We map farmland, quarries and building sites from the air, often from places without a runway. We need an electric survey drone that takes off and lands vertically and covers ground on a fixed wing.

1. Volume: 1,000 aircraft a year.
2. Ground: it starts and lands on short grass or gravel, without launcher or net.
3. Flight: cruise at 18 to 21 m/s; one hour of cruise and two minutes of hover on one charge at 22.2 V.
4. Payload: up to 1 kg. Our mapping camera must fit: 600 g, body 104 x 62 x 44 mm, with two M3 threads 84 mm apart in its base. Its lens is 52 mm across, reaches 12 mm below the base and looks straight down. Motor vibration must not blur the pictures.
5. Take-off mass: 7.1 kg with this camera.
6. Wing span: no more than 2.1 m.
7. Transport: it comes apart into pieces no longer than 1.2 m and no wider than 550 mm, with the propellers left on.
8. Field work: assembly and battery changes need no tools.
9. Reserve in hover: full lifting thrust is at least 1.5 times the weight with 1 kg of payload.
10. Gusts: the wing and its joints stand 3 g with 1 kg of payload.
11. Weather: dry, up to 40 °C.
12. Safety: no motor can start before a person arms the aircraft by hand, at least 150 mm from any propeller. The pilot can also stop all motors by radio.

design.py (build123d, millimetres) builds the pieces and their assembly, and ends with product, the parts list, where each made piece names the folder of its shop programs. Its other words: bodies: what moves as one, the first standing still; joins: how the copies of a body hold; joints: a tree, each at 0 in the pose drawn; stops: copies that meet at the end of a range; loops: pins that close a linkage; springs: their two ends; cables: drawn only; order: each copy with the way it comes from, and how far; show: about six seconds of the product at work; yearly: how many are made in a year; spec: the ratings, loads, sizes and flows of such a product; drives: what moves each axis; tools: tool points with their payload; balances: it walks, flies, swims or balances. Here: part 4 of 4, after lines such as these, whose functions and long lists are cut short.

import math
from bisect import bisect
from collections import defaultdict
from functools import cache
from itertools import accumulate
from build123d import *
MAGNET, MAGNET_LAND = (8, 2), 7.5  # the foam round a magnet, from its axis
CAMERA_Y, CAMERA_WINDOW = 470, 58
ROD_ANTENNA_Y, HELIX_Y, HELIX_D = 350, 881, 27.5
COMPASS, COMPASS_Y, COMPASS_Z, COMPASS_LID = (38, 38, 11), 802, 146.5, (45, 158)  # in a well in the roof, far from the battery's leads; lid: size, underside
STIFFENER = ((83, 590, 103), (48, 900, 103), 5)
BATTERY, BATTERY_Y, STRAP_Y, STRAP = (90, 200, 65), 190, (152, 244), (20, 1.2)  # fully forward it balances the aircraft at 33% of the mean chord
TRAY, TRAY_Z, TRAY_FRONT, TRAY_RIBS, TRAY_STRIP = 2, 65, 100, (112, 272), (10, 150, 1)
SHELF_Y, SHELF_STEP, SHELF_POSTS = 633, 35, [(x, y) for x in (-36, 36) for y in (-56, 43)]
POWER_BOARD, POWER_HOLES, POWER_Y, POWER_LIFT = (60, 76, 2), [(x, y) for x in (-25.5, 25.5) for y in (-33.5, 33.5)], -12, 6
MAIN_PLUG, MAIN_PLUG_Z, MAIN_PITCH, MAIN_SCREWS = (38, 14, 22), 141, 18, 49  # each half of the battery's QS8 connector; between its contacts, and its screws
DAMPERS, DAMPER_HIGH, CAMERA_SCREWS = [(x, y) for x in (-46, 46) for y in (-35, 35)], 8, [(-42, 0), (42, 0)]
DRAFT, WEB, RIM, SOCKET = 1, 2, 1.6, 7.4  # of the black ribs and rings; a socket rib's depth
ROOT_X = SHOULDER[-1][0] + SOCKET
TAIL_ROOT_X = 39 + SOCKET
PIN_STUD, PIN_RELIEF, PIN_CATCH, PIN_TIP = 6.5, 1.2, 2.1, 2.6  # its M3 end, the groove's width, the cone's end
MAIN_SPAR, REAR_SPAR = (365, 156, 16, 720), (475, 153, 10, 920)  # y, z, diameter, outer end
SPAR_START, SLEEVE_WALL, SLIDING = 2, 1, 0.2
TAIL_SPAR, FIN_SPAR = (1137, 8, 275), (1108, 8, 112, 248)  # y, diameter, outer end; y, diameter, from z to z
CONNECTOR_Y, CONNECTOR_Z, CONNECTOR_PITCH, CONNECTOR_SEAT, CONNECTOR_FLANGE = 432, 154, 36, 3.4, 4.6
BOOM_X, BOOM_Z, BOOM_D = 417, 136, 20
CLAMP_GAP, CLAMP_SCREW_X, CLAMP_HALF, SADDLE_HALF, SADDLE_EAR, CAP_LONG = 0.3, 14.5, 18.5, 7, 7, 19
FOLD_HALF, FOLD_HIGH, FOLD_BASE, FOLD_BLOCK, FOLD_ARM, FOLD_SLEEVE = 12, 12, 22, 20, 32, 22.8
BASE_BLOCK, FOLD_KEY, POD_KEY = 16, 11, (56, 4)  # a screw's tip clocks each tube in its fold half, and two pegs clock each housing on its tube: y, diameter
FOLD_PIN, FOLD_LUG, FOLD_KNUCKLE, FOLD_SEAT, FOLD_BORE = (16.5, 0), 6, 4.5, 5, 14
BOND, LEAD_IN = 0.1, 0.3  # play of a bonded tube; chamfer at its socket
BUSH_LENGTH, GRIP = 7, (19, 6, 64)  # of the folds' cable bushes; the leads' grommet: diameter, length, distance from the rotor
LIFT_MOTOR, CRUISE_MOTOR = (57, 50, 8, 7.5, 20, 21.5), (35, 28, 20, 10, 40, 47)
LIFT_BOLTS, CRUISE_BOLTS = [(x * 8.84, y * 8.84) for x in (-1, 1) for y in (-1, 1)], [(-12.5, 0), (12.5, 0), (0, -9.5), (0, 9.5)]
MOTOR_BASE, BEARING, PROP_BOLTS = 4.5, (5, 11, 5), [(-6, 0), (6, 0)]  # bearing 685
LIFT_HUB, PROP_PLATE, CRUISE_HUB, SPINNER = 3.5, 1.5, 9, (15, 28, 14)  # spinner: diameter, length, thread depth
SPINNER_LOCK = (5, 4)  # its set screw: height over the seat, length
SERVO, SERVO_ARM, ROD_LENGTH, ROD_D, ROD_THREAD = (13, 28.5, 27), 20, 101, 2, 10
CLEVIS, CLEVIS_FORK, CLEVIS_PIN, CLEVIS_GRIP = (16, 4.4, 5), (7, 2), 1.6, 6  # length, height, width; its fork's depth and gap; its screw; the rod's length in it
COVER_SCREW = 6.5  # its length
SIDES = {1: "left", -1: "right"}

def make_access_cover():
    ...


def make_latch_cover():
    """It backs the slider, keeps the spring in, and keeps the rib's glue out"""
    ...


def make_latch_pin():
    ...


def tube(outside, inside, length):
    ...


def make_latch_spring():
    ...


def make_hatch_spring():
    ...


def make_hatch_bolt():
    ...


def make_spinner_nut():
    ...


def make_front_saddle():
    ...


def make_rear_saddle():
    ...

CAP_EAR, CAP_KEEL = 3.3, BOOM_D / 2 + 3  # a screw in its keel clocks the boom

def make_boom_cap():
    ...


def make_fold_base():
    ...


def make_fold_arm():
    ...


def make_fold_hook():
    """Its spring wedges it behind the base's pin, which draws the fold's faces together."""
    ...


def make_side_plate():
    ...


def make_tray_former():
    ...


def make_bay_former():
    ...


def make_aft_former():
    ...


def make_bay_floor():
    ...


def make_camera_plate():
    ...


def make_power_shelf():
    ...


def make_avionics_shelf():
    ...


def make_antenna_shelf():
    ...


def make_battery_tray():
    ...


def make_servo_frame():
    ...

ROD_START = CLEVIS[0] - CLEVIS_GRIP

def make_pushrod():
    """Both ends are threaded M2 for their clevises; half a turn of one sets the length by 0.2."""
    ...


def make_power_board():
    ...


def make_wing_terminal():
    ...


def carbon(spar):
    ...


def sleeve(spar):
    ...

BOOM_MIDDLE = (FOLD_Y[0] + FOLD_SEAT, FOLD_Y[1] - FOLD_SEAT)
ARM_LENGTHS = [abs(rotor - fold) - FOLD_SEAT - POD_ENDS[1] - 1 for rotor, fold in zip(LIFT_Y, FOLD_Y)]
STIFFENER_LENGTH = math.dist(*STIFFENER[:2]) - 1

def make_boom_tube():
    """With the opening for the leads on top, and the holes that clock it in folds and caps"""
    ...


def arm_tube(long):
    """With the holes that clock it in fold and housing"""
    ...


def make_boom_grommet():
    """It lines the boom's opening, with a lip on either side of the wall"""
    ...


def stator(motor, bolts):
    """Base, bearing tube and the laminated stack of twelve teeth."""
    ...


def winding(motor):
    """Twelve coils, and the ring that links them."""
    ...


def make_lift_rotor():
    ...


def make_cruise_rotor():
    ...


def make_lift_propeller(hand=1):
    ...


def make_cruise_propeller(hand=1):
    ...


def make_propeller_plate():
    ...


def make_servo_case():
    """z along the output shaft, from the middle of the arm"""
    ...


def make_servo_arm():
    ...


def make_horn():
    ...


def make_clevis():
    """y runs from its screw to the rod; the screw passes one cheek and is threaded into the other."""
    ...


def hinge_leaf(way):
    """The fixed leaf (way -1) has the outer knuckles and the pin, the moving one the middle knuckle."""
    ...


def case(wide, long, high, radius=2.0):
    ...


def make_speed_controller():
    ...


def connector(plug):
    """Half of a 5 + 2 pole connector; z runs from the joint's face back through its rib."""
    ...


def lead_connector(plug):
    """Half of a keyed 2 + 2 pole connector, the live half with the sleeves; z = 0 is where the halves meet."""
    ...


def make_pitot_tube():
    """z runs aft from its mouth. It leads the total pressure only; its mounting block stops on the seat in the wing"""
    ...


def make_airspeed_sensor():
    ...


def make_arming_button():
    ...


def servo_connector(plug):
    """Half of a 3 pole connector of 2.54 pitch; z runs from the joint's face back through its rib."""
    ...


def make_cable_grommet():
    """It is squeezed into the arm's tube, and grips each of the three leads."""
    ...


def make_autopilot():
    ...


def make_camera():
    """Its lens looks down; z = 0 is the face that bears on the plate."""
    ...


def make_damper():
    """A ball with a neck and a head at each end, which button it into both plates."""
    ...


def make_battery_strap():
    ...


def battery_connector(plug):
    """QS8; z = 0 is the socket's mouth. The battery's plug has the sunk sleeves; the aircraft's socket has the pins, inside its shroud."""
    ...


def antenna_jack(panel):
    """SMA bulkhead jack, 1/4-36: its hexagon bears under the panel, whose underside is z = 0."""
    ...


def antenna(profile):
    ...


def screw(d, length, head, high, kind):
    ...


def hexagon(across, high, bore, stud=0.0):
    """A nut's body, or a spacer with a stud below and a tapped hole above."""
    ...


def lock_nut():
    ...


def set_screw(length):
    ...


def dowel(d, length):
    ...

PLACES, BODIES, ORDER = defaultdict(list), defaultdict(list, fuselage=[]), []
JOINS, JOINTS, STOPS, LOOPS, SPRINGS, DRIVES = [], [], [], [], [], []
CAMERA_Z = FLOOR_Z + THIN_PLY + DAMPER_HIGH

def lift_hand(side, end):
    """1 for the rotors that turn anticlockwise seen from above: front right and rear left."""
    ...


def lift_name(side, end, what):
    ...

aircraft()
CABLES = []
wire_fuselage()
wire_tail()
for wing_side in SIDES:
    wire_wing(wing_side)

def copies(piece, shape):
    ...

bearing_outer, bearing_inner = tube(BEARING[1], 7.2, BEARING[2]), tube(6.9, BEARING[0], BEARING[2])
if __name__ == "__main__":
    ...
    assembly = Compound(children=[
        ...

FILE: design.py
        *copies("Latch cover", make_latch_cover()),  # Latch cover
        *copies("Hatch bolt", make_hatch_bolt()),  # Hatch bolt
        *copies("Latch pin", make_latch_pin()),  # Latch pin
        *copies("Latch spring", make_latch_spring()),  # Latch spring
        *copies("Hatch spring", make_hatch_spring()),  # Hatch spring
        *copies("Pushrod", make_pushrod()),  # Pushrod
        *copies("Spinner nut", make_spinner_nut()),  # Spinner nut
        *copies("Fold base", make_fold_base()),  # Fold base
        *copies("Fold arm", make_fold_arm()),  # Fold arm
        *copies("Fold hook", make_fold_hook()),  # Fold hook
        *copies("Boom cap", make_boom_cap()),  # Boom cap
        *copies("Front saddle", make_front_saddle()),  # Front saddle
        *copies("Rear saddle", make_rear_saddle()),  # Rear saddle
        *copies("Side plate", make_side_plate()),  # Side plate
        *copies("Tray former", make_tray_former()),  # Tray former
        *copies("Bay former", make_bay_former()),  # Bay former
        *copies("Aft former", make_aft_former()),  # Aft former
        *copies("Bay floor", make_bay_floor()),  # Bay floor
        *copies("Camera plate", make_camera_plate()),  # Camera plate
        *copies("Power shelf", make_power_shelf()),  # Power shelf
        *copies("Avionics shelf", make_avionics_shelf()),  # Avionics shelf
        *copies("Antenna shelf", make_antenna_shelf()),  # Antenna shelf
        *copies("Servo frame", make_servo_frame()),  # Servo frame
        *copies("Battery tray", make_battery_tray()),  # Battery tray
        *copies("Access cover", make_access_cover()),  # Access cover
        *copies("Power board", make_power_board()),  # Power board
        *copies("Wing terminal", make_wing_terminal()),  # Wing terminal
        *copies("Main spar", carbon(MAIN_SPAR)),  # Main spar
        *copies("Rear spar", carbon(REAR_SPAR)),  # Rear spar
        *copies("Main sleeve", sleeve(MAIN_SPAR)),  # Main sleeve
        *copies("Rear sleeve", sleeve(REAR_SPAR)),  # Rear sleeve
        *copies("Tail spar", tube(TAIL_SPAR[1], TAIL_SPAR[1] - 2, TAIL_SPAR[2] - SPAR_START)),  # Tail spar
        *copies("Tail sleeve", tube(TAIL_SPAR[1] + 2, TAIL_SPAR[1] + SLIDING, 2 * (TAIL_ROOT_X - WEB))),  # Tail sleeve
        *copies("Fin spar", tube(FIN_SPAR[1], FIN_SPAR[1] - 2, FIN_SPAR[3] - FIN_SPAR[2])),  # Fin spar
        *copies("Stiffener", tube(STIFFENER[2], STIFFENER[2] - 2, STIFFENER_LENGTH)),  # Stiffener
        *copies("Boom tube", make_boom_tube()),  # Boom tube
        *copies("Front arm tube", arm_tube(ARM_LENGTHS[0])),  # Front arm tube
        *copies("Rear arm tube", arm_tube(ARM_LENGTHS[1])),  # Rear arm tube
        *copies("Lift stator", stator(LIFT_MOTOR, LIFT_BOLTS)),  # Lift stator
        *copies("Lift winding", winding(LIFT_MOTOR)),  # Lift winding
        *copies("Lift rotor", make_lift_rotor()),  # Lift rotor
        *copies("Lift bearing outer ring", bearing_outer),  # Lift bearing outer ring
        *copies("Lift bearing inner ring", bearing_inner),  # Lift bearing inner ring
        *copies("Cruise stator", stator(CRUISE_MOTOR, CRUISE_BOLTS)),  # Cruise stator
        *copies("Cruise winding", winding(CRUISE_MOTOR)),  # Cruise winding
        *copies("Cruise rotor", make_cruise_rotor()),  # Cruise rotor
        *copies("Cruise bearing outer ring", bearing_outer),  # Cruise bearing outer ring
        *copies("Cruise bearing inner ring", bearing_inner),  # Cruise bearing inner ring
        *copies("Lift propeller anticlockwise", make_lift_propeller(1)),  # Lift propeller anticlockwise
        *copies("Lift propeller clockwise", make_lift_propeller(-1)),  # Lift propeller clockwise
        *copies("Propeller plate", make_propeller_plate()),  # Propeller plate
        *copies("Cruise propeller anticlockwise", make_cruise_propeller(1)),  # Cruise propeller anticlockwise
        *copies("Cruise propeller clockwise", make_cruise_propeller(-1)),  # Cruise propeller clockwise
        *copies("Speed controller", make_speed_controller()),  # Speed controller
        *copies("Servo case", make_servo_case()),  # Servo case
        *copies("Servo arm", make_servo_arm()),  # Servo arm
        *copies("Fixed hinge leaf", hinge_leaf(-1)),  # Fixed hinge leaf
        *copies("Moving hinge leaf", hinge_leaf(1)),  # Moving hinge leaf
        *copies("Horn", make_horn()),  # Horn
        *copies("Clevis", make_clevis()),  # Clevis
        *copies("Boom grommet", make_boom_grommet()),  # Boom grommet
        *copies("Cable bush", tube(FOLD_BORE - BOND, FOLD_BORE - 3, BUSH_LENGTH)),  # Cable bush
        *copies("Cable grommet", make_cable_grommet()),  # Cable grommet
        *copies("Magnet", tube(MAGNET[0], 0, MAGNET[1])),  # Magnet
        *copies("Battery", case(*BATTERY, 3)),  # Battery
        *copies("Tray strip", case(*TRAY_STRIP, 0.5)),  # Tray strip
        *copies("Battery strap", make_battery_strap()),  # Battery strap
        *copies("Battery plug", battery_connector(True)),  # Battery plug
        *copies("Battery socket", battery_connector(False)),  # Battery socket
        *copies("Connector plug", connector(True)),  # Connector plug
        *copies("Connector socket", connector(False)),  # Connector socket
        *copies("Lead plug", lead_connector(True)),  # Lead plug
        *copies("Lead socket", lead_connector(False)),  # Lead socket
        *copies("Servo plug", servo_connector(True)),  # Servo plug
        *copies("Servo socket", servo_connector(False)),  # Servo socket
        *copies("Regulator", case(54, 26, 13)),  # Regulator
        *copies("Autopilot", make_autopilot()),  # Autopilot
        *copies("Damping pad", case(40, 70, 3, 1)),  # Damping pad
        *copies("Data radio", case(30, 52, 12)),  # Data radio
        *copies("Positioning receiver", case(34, 56, 11)),  # Positioning receiver
        *copies("Radio receiver", case(18, 26, 7)),  # Radio receiver
        *copies("Arming button", make_arming_button()),  # Arming button
        *copies("Satellite compass", case(*COMPASS, 8)),  # Satellite compass
        *copies("Airspeed sensor", make_airspeed_sensor()),  # Airspeed sensor
        *copies("Pitot tube", make_pitot_tube()),  # Pitot tube
        *copies("Antenna jack", antenna_jack(2)),  # Antenna jack
        *copies("Rod antenna", antenna([(6.2, 0), (6.2, 40), (5.4, 44), (3.2, 172), (2.2, 178), (0, 178)])),  # Rod antenna
        *copies("Helix antenna", antenna([(HELIX_D / 2, 0), (HELIX_D / 2, 13), (12.8, 15), (12.6, 56, 2), (0, 56)])),  # Helix antenna
        *copies("Camera", make_camera()),  # Camera
        *copies("Damper", make_damper()),  # Damper
        *copies("Shelf spacer", hexagon(5.5, SHELF_STEP, 6, 6)),  # Shelf spacer
        *copies("Board spacer", hexagon(5.5, POWER_LIFT, 5.2, 6)),  # Board spacer
        *copies("Button screw M3x6", screw(3, 6, 5.7, 1.65, "button")),  # Button screw M3x6
        *copies("Button screw M3x8", screw(3, 8, 5.7, 1.65, "button")),  # Button screw M3x8
        *copies("Cap screw M3x10", screw(3, 10, 5.5, 3, "cap")),  # Cap screw M3x10
        *copies("Connector screw", screw(3, 8, 6.72, 1.86, "sunk")),  # Connector screw
        *copies("Key screw", screw(3, 4, 5.7, 1.65, "button")),  # Key screw
        *copies("Clevis screw", screw(CLEVIS_PIN, CLEVIS[2], 3, 1.6, "cap")),  # Clevis screw
        *copies("Socket screw", screw(2.2, 6.5, 4.2, 1.83, "tapping")),  # Socket screw
        *copies("Washer M3", tube(7, 3.2, 0.5)),  # Washer M3
        *copies("Lock nut M3", lock_nut()),  # Lock nut M3
        *copies("Set screw", set_screw(SPINNER_LOCK[1])),  # Set screw
        *copies("Pod screw", screw(2.2, 9.5, 4.2, 1.83, "tapping")),  # Pod screw
        *copies("Cover screw", screw(2.2, COVER_SCREW, 4.2, 1.83, "tapping")),  # Cover screw
        *copies("Fold pin", dowel(4, 2 * FOLD_HIGH)),  # Fold pin
        *copies("Hook pin", dowel(3, 2 * FOLD_LUG)),  # Hook pin
    ])


def made(material, finish, *names, **more):
    return {name: {"folder": name.lower().replace(" ", "_"), "material": material, "finish": finish, **more} for name in names}


def bought(name, finish, grams=None, **more):
    return {"bought": name, "finish": finish, **({"grams": grams} if grams else {}), **more}


def thread(d, pitch, z0, z1, x=0.0, y=0.0, male=False):
    return {"male": male, "d": d, "pitch": pitch, "from": [x, y, z0], "to": [x, y, z1]}


def outrunner(kind, name, finish, grams, bolts, rotor_threads):
    stator_g, winding_g, rotor_g = grams
    return {f"{kind} stator": bought(name, "blackened steel", stator_g, threads=[thread(3, 0.5, 0, MOTOR_BASE, x, y) for x, y in bolts]),
            f"{kind} winding": bought(name, "copper", winding_g), f"{kind} rotor": bought(name, finish, rotor_g, threads=rotor_threads),
            f"{kind} bearing outer ring": bought(name, "stainless steel 304", 1.3), f"{kind} bearing inner ring": bought(name, "stainless steel 304", 0.6)}


def carbon_tube(outside, inside, length, more=""):
    return bought(f"carbon fibre tube {outside:g} x {inside:g}, {length:.0f} long{more}", "#20201e plastic", round(1.55e-3 * math.pi / 4 * (outside ** 2 - inside ** 2) * length, 1), material="carbon fibre")


WHITE, BLACK = "#e4e4e4 plastic", "#1e1e1e plastic"
FLANGE_THREADS = [thread(3, 0.5, CONNECTOR_SEAT, CONNECTOR_SEAT + CONNECTOR_FLANGE, side * CONNECTOR_PITCH / 2) for side in SIDES]
SERVO_NAME, HINGE_NAME = "digital metal-gear servo 17 g, 6 V, 0.33 N m", "pinned nylon hinge 12 x 20"
CRUISE_NAME = "brushless outrunner motor 2820, 550 rpm/V, 22.2 V 650 W"
SHAFT_THREAD = thread(6, 1, CRUISE_MOTOR[5] + 5, CRUISE_MOTOR[5] + CRUISE_HUB + 11, male=True)
SMA = (6.35, 0.706)  # 1/4-36 UNS

product = {
    "name": "VTOL fixed-wing survey drone, 2.1 m, four lift rotors and two tractors",
    "yearly": 1000,
    "pieces": {
        **made("foam", WHITE, "Fuselage left", "Fuselage right", "Nose cap", "Front hatch", "Rear hatch", "Tail cone left", "Tail cone right", "Fin", "Rudder",
               "Tailplane left", "Tailplane right", "Elevator left", "Elevator right", "Wing left", "Wing right", "Aileron left", "Aileron right",
               "Nacelle cowl", "Inner wing skin left", "Inner wing skin right", "Outer wing skin left", "Outer wing skin right", "Compass lid", "Spar strip left", "Spar strip right"),
        **made("foam", BLACK, "Landing pad"),
        **made("PA6", BLACK, "Socket rib left", "Socket rib right", "Root rib left", "Root rib right", "Socket ring", "Tail ring", "Tail rib",
               "Tail socket left", "Tail socket right"),
        **made("PA6-GF30", BLACK, "Pod top", "Pod bottom"), **made("PA6-GF30", WHITE, "Tractor mount"),
        **made("ASA", BLACK, "Deck plate", "Servo cover"),
        **made("ASA", "#303030 plastic", "Front bolt case", folder="bolt_case"), **made("ASA", "#a8a8a8 plastic", "Rear bolt case", folder="bolt_case"),
        **made("acetal (POM)", BLACK, "Latch slider", "Latch cover"), **made("acetal (POM)", "#c8c8c8 plastic", "Hatch bolt"),
        **made("stainless steel 303", "stainless steel 304", "Latch pin", threads=[thread(3, 0.5, -PIN_RELIEF, -PIN_STUD, male=True)]),
        **made("stainless steel 304", "stainless steel 304", "Latch spring", "Hatch spring"),
        **made("stainless steel 304", "stainless steel 304", "Pushrod",
               threads=[{"male": True, "d": ROD_D, "pitch": 0.4, "from": [0, y, 0], "to": [0, y + way * ROD_THREAD, 0]} for y, way in ((ROD_START, 1), (ROD_LENGTH - ROD_START, -1))]),
        **made("aluminium 6061-T6", "#2f7fd0 anodised", "Spinner nut",
               threads=[thread(6, 1, 0, SPINNER[2]), {"male": False, "d": 3, "pitch": 0.5, "from": [0, SPINNER[0] / 2, SPINNER_LOCK[0]], "to": [0, 3, SPINNER_LOCK[0]]}]),
        **made("aluminium 6061-T6", "#202020 anodised", "Fold base", threads=[thread(3, 0.5, side * FOLD_HIGH, side * BOOM_D / 2, 0, -FOLD_KEY) for side in SIDES]),
        **made("aluminium 6061-T6", "#202020 anodised", "Fold arm", threads=[thread(3, 0.5, side * FOLD_HIGH, side * BOOM_D / 2, 0, FOLD_KEY) for side in SIDES]),
        **made("aluminium 6061-T6", "#202020 anodised", "Fold hook"),
        **made("aluminium 6061-T6", "#202020 anodised", "Boom cap", threads=[{"male": False, "d": 3, "pitch": 0.5, "from": [0, -CAP_KEEL, 0], "to": [0, -BOOM_D / 2, 0]}]),
        **made("aluminium 6061-T6", "#202020 anodised", "Front saddle", "Rear saddle",
               threads=[{"male": False, "d": 3, "pitch": 0.5, "from": [side * CLAMP_SCREW_X, CLAMP_GAP, 0], "to": [side * CLAMP_SCREW_X, SADDLE_EAR, 0]} for side in SIDES]),
        **made("plywood", "plywood", "Side plate", "Tray former", "Bay former", "Aft former", "Bay floor", "Camera plate", "Power shelf", "Avionics shelf", "Antenna shelf", "Servo frame"),
        **made("PC", BLACK, "Battery tray"), **made("PC", WHITE, "Access cover"), **made("FR4", "green plastic", "Power board", "Wing terminal"),
        "Main spar": carbon_tube(16, 14, MAIN_SPAR[3] - SPAR_START), "Rear spar": carbon_tube(10, 8, REAR_SPAR[3] - SPAR_START),
        "Main sleeve": carbon_tube(18, 16.2, 2 * (ROOT_X - WEB)), "Rear sleeve": carbon_tube(12, 10.2, 2 * (ROOT_X - WEB)),
        "Tail spar": carbon_tube(8, 6, TAIL_SPAR[2] - SPAR_START), "Tail sleeve": carbon_tube(10, 8.2, 2 * (TAIL_ROOT_X - WEB)),
        "Fin spar": carbon_tube(8, 6, FIN_SPAR[3] - FIN_SPAR[2]), "Stiffener": carbon_tube(5, 3, STIFFENER_LENGTH),
        "Boom tube": carbon_tube(20, 18, BOOM_MIDDLE[1] - BOOM_MIDDLE[0], ", slotted and drilled to order"),
        "Front arm tube": carbon_tube(20, 18, ARM_LENGTHS[0], ", drilled to order"), "Rear arm tube": carbon_tube(20, 18, ARM_LENGTHS[1], ", drilled to order"),
        **outrunner("Lift", "brushless outrunner motor 5008, 400 rpm/V, 22.2 V 700 W", BLACK, (52, 28, 50), LIFT_BOLTS,
                    [thread(3, 0.5, LIFT_MOTOR[5], LIFT_MOTOR[4] - 3.4, x, y) for x, y in PROP_BOLTS]),
        **outrunner("Cruise", CRUISE_NAME, "#1a3fb0 paint", (52, 28, 54), CRUISE_BOLTS, [SHAFT_THREAD]),
        "Lift propeller anticlockwise": bought("carbon propeller 17 x 5.5, anticlockwise", "#2a2b26 plastic", 22),
        "Lift propeller clockwise": bought("carbon propeller 17 x 5.5, clockwise", "#2a2b26 plastic", 22),
        "Propeller plate": bought("propeller clamping plate 20 mm, holes 12 apart", BLACK, 1.2),
        "Cruise propeller anticlockwise": bought("nylon propeller 11 x 7", "#5c5d60 plastic", 20),
        "Cruise propeller clockwise": bought("nylon propeller 11 x 7, reverse pitch", "#5c5d60 plastic", 20),
        "Speed controller": bought("brushless speed controller 22.2 V 50 A, CAN bus, with aluminium heat sink", "#28303c plastic", 32),
        "Servo case": bought(SERVO_NAME, "#303038 plastic", 15.5), "Servo arm": bought(SERVO_NAME, "#d8d8d8 plastic", 1.5),
        "Fixed hinge leaf": bought(HINGE_NAME, "#c4c4c4 plastic", 0.2), "Moving hinge leaf": bought(HINGE_NAME, "#c4c4c4 plastic", 0.2),
        "Horn": bought("nylon control horn 11 mm, with a blade root", BLACK, 0.6),
        "Clevis": bought("nylon clevis M2, for an M1.6 screw", BLACK, 0.25, material="PA6",
                         threads=[{"male": False, "d": ROD_D, "pitch": 0.4, "from": [0, CLEVIS[0], 0], "to": [0, CLEVIS_FORK[0] + 1, 0]}, thread(CLEVIS_PIN, 0.35, -CLEVIS_FORK[1] / 2, -CLEVIS[2] / 2)]),
        "Boom grommet": bought("oval EPDM grommet for a slot 11 x 34 in a 1 mm wall", BLACK, 0.7, material="rubber"),
        "Cable bush": bought("nylon cable bush 14 x 11 x 7", BLACK, 0.4, material="PA6"),
        "Cable grommet": bought("split EPDM cable grommet 19 x 6 for three leads", BLACK, 1.8, material="rubber"),
        "Magnet": bought("neodymium disc magnet 8 x 2, nickel plated", "chrome", 0.75),
        "Battery": bought("lithium polymer battery 22.2 V 22 Ah with protection and thermistor", "#3a3f4a plastic", 2500),
        "Tray strip": bought("self-adhesive non-slip silicone strip 10 x 150 x 1", "#505050 plastic", 1.7, material="silicone"),
        "Battery strap": bought("hook-and-loop webbing strap 20 x 400", "#b02020 plastic", 6, material="fabric", flexible=True),
        "Battery plug": bought("QS8-S anti-spark plug with sunk sleeves, 110 A, 300 A peak", "#e0b010 plastic", 17),
        "Battery socket": bought("QS8 panel socket with shrouded pins, 110 A, 300 A peak", "#e0b010 plastic", 19,
                                 threads=[thread(3, 0.5, -MAIN_PLUG[2], 4 - MAIN_PLUG[2], side * MAIN_SCREWS / 2) for side in SIDES]),
        "Lead plug": bought("keyed plug, 2 x 30 A, 60 A peak, and 2 signal pins", "#e0b010 plastic", 3), "Lead socket": bought("keyed socket, 2 x 30 A, 60 A peak, and 2 signal pins", "#e0b010 plastic", 3.3),
        "Connector plug": bought("wing connector plug, two 4.5 mm pins for 45 A, 120 A peak, and 5 signal pins, brass M3 inserts", "#404040 plastic", 8.5, threads=FLANGE_THREADS),
        "Connector socket": bought("floating wing connector socket, two 4.5 mm sleeves for 45 A, 120 A peak, and 5 signal pins", "#404040 plastic", 7),
        "Servo plug": bought("3 pole plug, 2.54 pitch, 3 A", "#404040 plastic", 0.4), "Servo socket": bought("3 pole socket, 2.54 pitch, 3 A", "#404040 plastic", 0.4),
        "Regulator": bought("switching regulator, 3 to 14 cells in, 6 V 10 A out", "#3050a0 plastic", 30),
        "Autopilot": bought("flight controller board in a case, with inertial sensors and barometer, 5 V 3 W", "#303030 plastic", 36),
        "Damping pad": bought("self-adhesive damping foam 40 x 70 x 3", "#707070 plastic", 1.5, material="foam"),
        "Data radio": bought("telemetry radio 900 MHz, 5 V 2 W", "#909498 plastic", 22),
        "Positioning receiver": bought("RTK satellite receiver, 5 V 0.5 W", "#503030 plastic", 20),
        "Radio receiver": bought("remote control receiver, 5 V 0.3 W", "#303030 plastic", 6),
        "Arming button": bought("sealed arming button 12 mm with lamp and buzzer, 3.3 V", "#c02020 plastic", 4),
        "Satellite compass": bought("satellite receiver with compass, 5 V 0.3 W", BLACK, 20),
        "Airspeed sensor": bought("differential pressure airspeed sensor, CAN bus, 6 V", "#206030 plastic", 4),
        "Pitot tube": bought("pitot tube 3 x 52 with a mounting block, one nipple", "#707070 paint", 1),
        "Antenna jack": bought("SMA bulkhead jack", "brass C360", 3, threads=[thread(*SMA, 1, 8, male=True)]),
        "Rod antenna": bought("900 MHz rod antenna, SMA", BLACK, 16, threads=[thread(*SMA, 0, 7)]),
        "Helix antenna": bought("helical satellite antenna 27.5 x 56, SMA", BLACK, 17, threads=[thread(*SMA, 0, 7)]),
        "Camera": bought("mapping camera with 35 mm lens, 8 to 26 V 5 W", "#383838 plastic", 600, threads=[thread(3, 0.5, 0, 7, x, y) for x, y in CAMERA_SCREWS]),
        "Damper": bought("silicone damper 13 x 8", "#3070c0 plastic", 0.9, material="silicone"),
        "Shelf spacer": bought("aluminium hexagon spacer M3 x 35, male and female", "aluminium 6061-T6", 2.4, threads=[thread(3, 0.5, 0, -6, male=True), thread(3, 0.5, SHELF_STEP, SHELF_STEP - 6)]),
        "Board spacer": bought("aluminium hexagon spacer M3 x 6, male and female", "aluminium 6061-T6", 0.4, threads=[thread(3, 0.5, 0, -6, male=True), thread(3, 0.5, POWER_LIFT, 0.8)]),
        "Button screw M3x6": bought("ISO7380 M3x6", "blackened steel"), "Button screw M3x8": bought("ISO7380 M3x8", "blackened steel"),
        "Cap screw M3x10": bought("ISO4762 M3x10", "blackened steel"), "Connector screw": {"bought": "ISO10642 M3x8"}, "Lock nut M3": {"bought": "ISO10511 M3"},
        "Set screw": bought("nylon-tipped set screw M3x4", "blackened steel", 0.15, threads=[thread(3, 0.5, 0, 0.5 - SPINNER_LOCK[1], male=True)]),
        "Pod screw": bought("TAPPING 2.2x9.5", "blackened steel"), "Cover screw": bought("TAPPING 2.2x6.5", "blackened steel"),
        "Key screw": bought("ISO7380 M3x4", "blackened steel"), "Clevis screw": {"bought": "ISO4762 M1.6x5"},
        "Socket screw": bought("TAPPING 2.2x6.5", "blackened steel"), "Washer M3": {"bought": "ISO7089 M3"},
        "Fold pin": {"bought": "ISO2338 4x24"}, "Hook pin": {"bought": "ISO2338 3x12"}},
    # Hinges and horns are bonded with contact cement. Each servo is keyed by its lugs in its plywood frame, under the screwed cover
    "bodies": dict(BODIES), "joins": JOINS, "joints": JOINTS, "stops": STOPS, "loops": LOOPS, "springs": SPRINGS, "drives": DRIVES, "order": ORDER,
    # Rails
    #   22.2 V from the battery, 60 A in hover, 182 A peak with all six motors in transition: 8 AWG pair, QS8, power board (shunts, read to 198 A),
    #     10 AWG pair to each wing connector and terminal board (30 A in hover, 91 A peak)
    #   6 V, 10 A from the regulator, whose feed has a 5 A fuse on the power board: to the autopilot's servo rail, and on through one pin of the wing and tail connectors
    #   5 V, 2 A from the power board's converter: autopilot, and through its sockets the radios, receivers, compass and arming button
    # Loads
    #   4 lift motors, 31 A peak: each on the 50 A controller in its housing; 16 AWG pair and CAN pair from the terminal to a plug beside the boom,
    #     and on through its grommet; sprung PUR coils on both sides of the fold give its 26 mm and take them back; three 16 AWG phase leads
    #   2 tractor motors, 29 A peak: each on the 50 A controller in its cowl; 16 AWG pair and CAN pair from the terminal to a plug on the controller; three 16 AWG phase leads
    #   5 servos, 1.2 A stalled: pulse outputs of the autopilot; 3-core leads from the wing terminals and the tail plug, the ailerons' through a plug beside the servo, the elevators' through one in each tail rib
    #   2 airspeed sensors: CAN bus and 6 V from the terminals, a total hose from each pitot tube, and a static hose from a flush port under each wing
    #   Camera: 22.2 V, 0.25 A from the power board through a 1 A fuse, trigger lead from the autopilot
    #   Data radio, positioning receiver, satellite compass, radio receiver: one lead each to the autopilot; coaxial cables to the two antennas
    #   Current and voltage: from the power board, in the 5 V lead. No motor has a brake or an encoder; the servos have their own potentiometers
    #   Stop: the arming button under the nose (its own lead to the autopilot's output processor) and the radio's kill switch cut all motor outputs; the battery plug isolates
    #   Wing connector pins: 6 V, signal ground, aileron pulse, CAN high, CAN low. Tail: 6 V, ground, three pulses
    "cables": CABLES,
    "tools": [{"on": "Camera plate-1", "at": [0, CAMERA_Y, CAMERA_Z + 25], "payload_kg": 1}],
    "balances": True,
    "show": [{"move": {"left aileron": 28, "right aileron": -22, "left elevator": -28, "right elevator": -28, "rudder": 30}, "seconds": 0.8},
             {"move": {"left aileron": 0, "right aileron": 0, "left elevator": 0, "right elevator": 0, "rudder": 0,
                       **{lift_name(side, end, "rotor"): 720 * lift_hand(side, end) for side in SIDES for end in (0, 1)}}, "seconds": 1.4, "steady": True},
             {"move": {"left tractor": 1080, "right tractor": -1080, "left elevator": 22, "right elevator": 22,
                       **{lift_name(side, end, "rotor"): 1800 * lift_hand(side, end) for side in SIDES for end in (0, 1)}}, "seconds": 1.8, "steady": True},
             {"move": {"left tractor": 2160, "right tractor": -2160, "left aileron": -22, "right aileron": 28, "left elevator": -10, "right elevator": -10, "rudder": -30},
              "seconds": 1.2, "steady": True},
             {"move": {"left tractor": 2880, "right tractor": -2880, "left aileron": 0, "right aileron": 0, "left elevator": 0, "right elevator": 0, "rudder": 0},
              "seconds": 0.8, "steady": True}],
    "spec": {"grams": 7100, "size": [2100, None, None], "volts": 22.2,
             "loads": [{"on": "Camera plate-1", "newtons": 10, "way": [0, 0, -1]},
                       *({"on": f"Pod top-{k}", "newtons": 35, "way": [0, 0, 1]} for k in range(1, 5))]}}
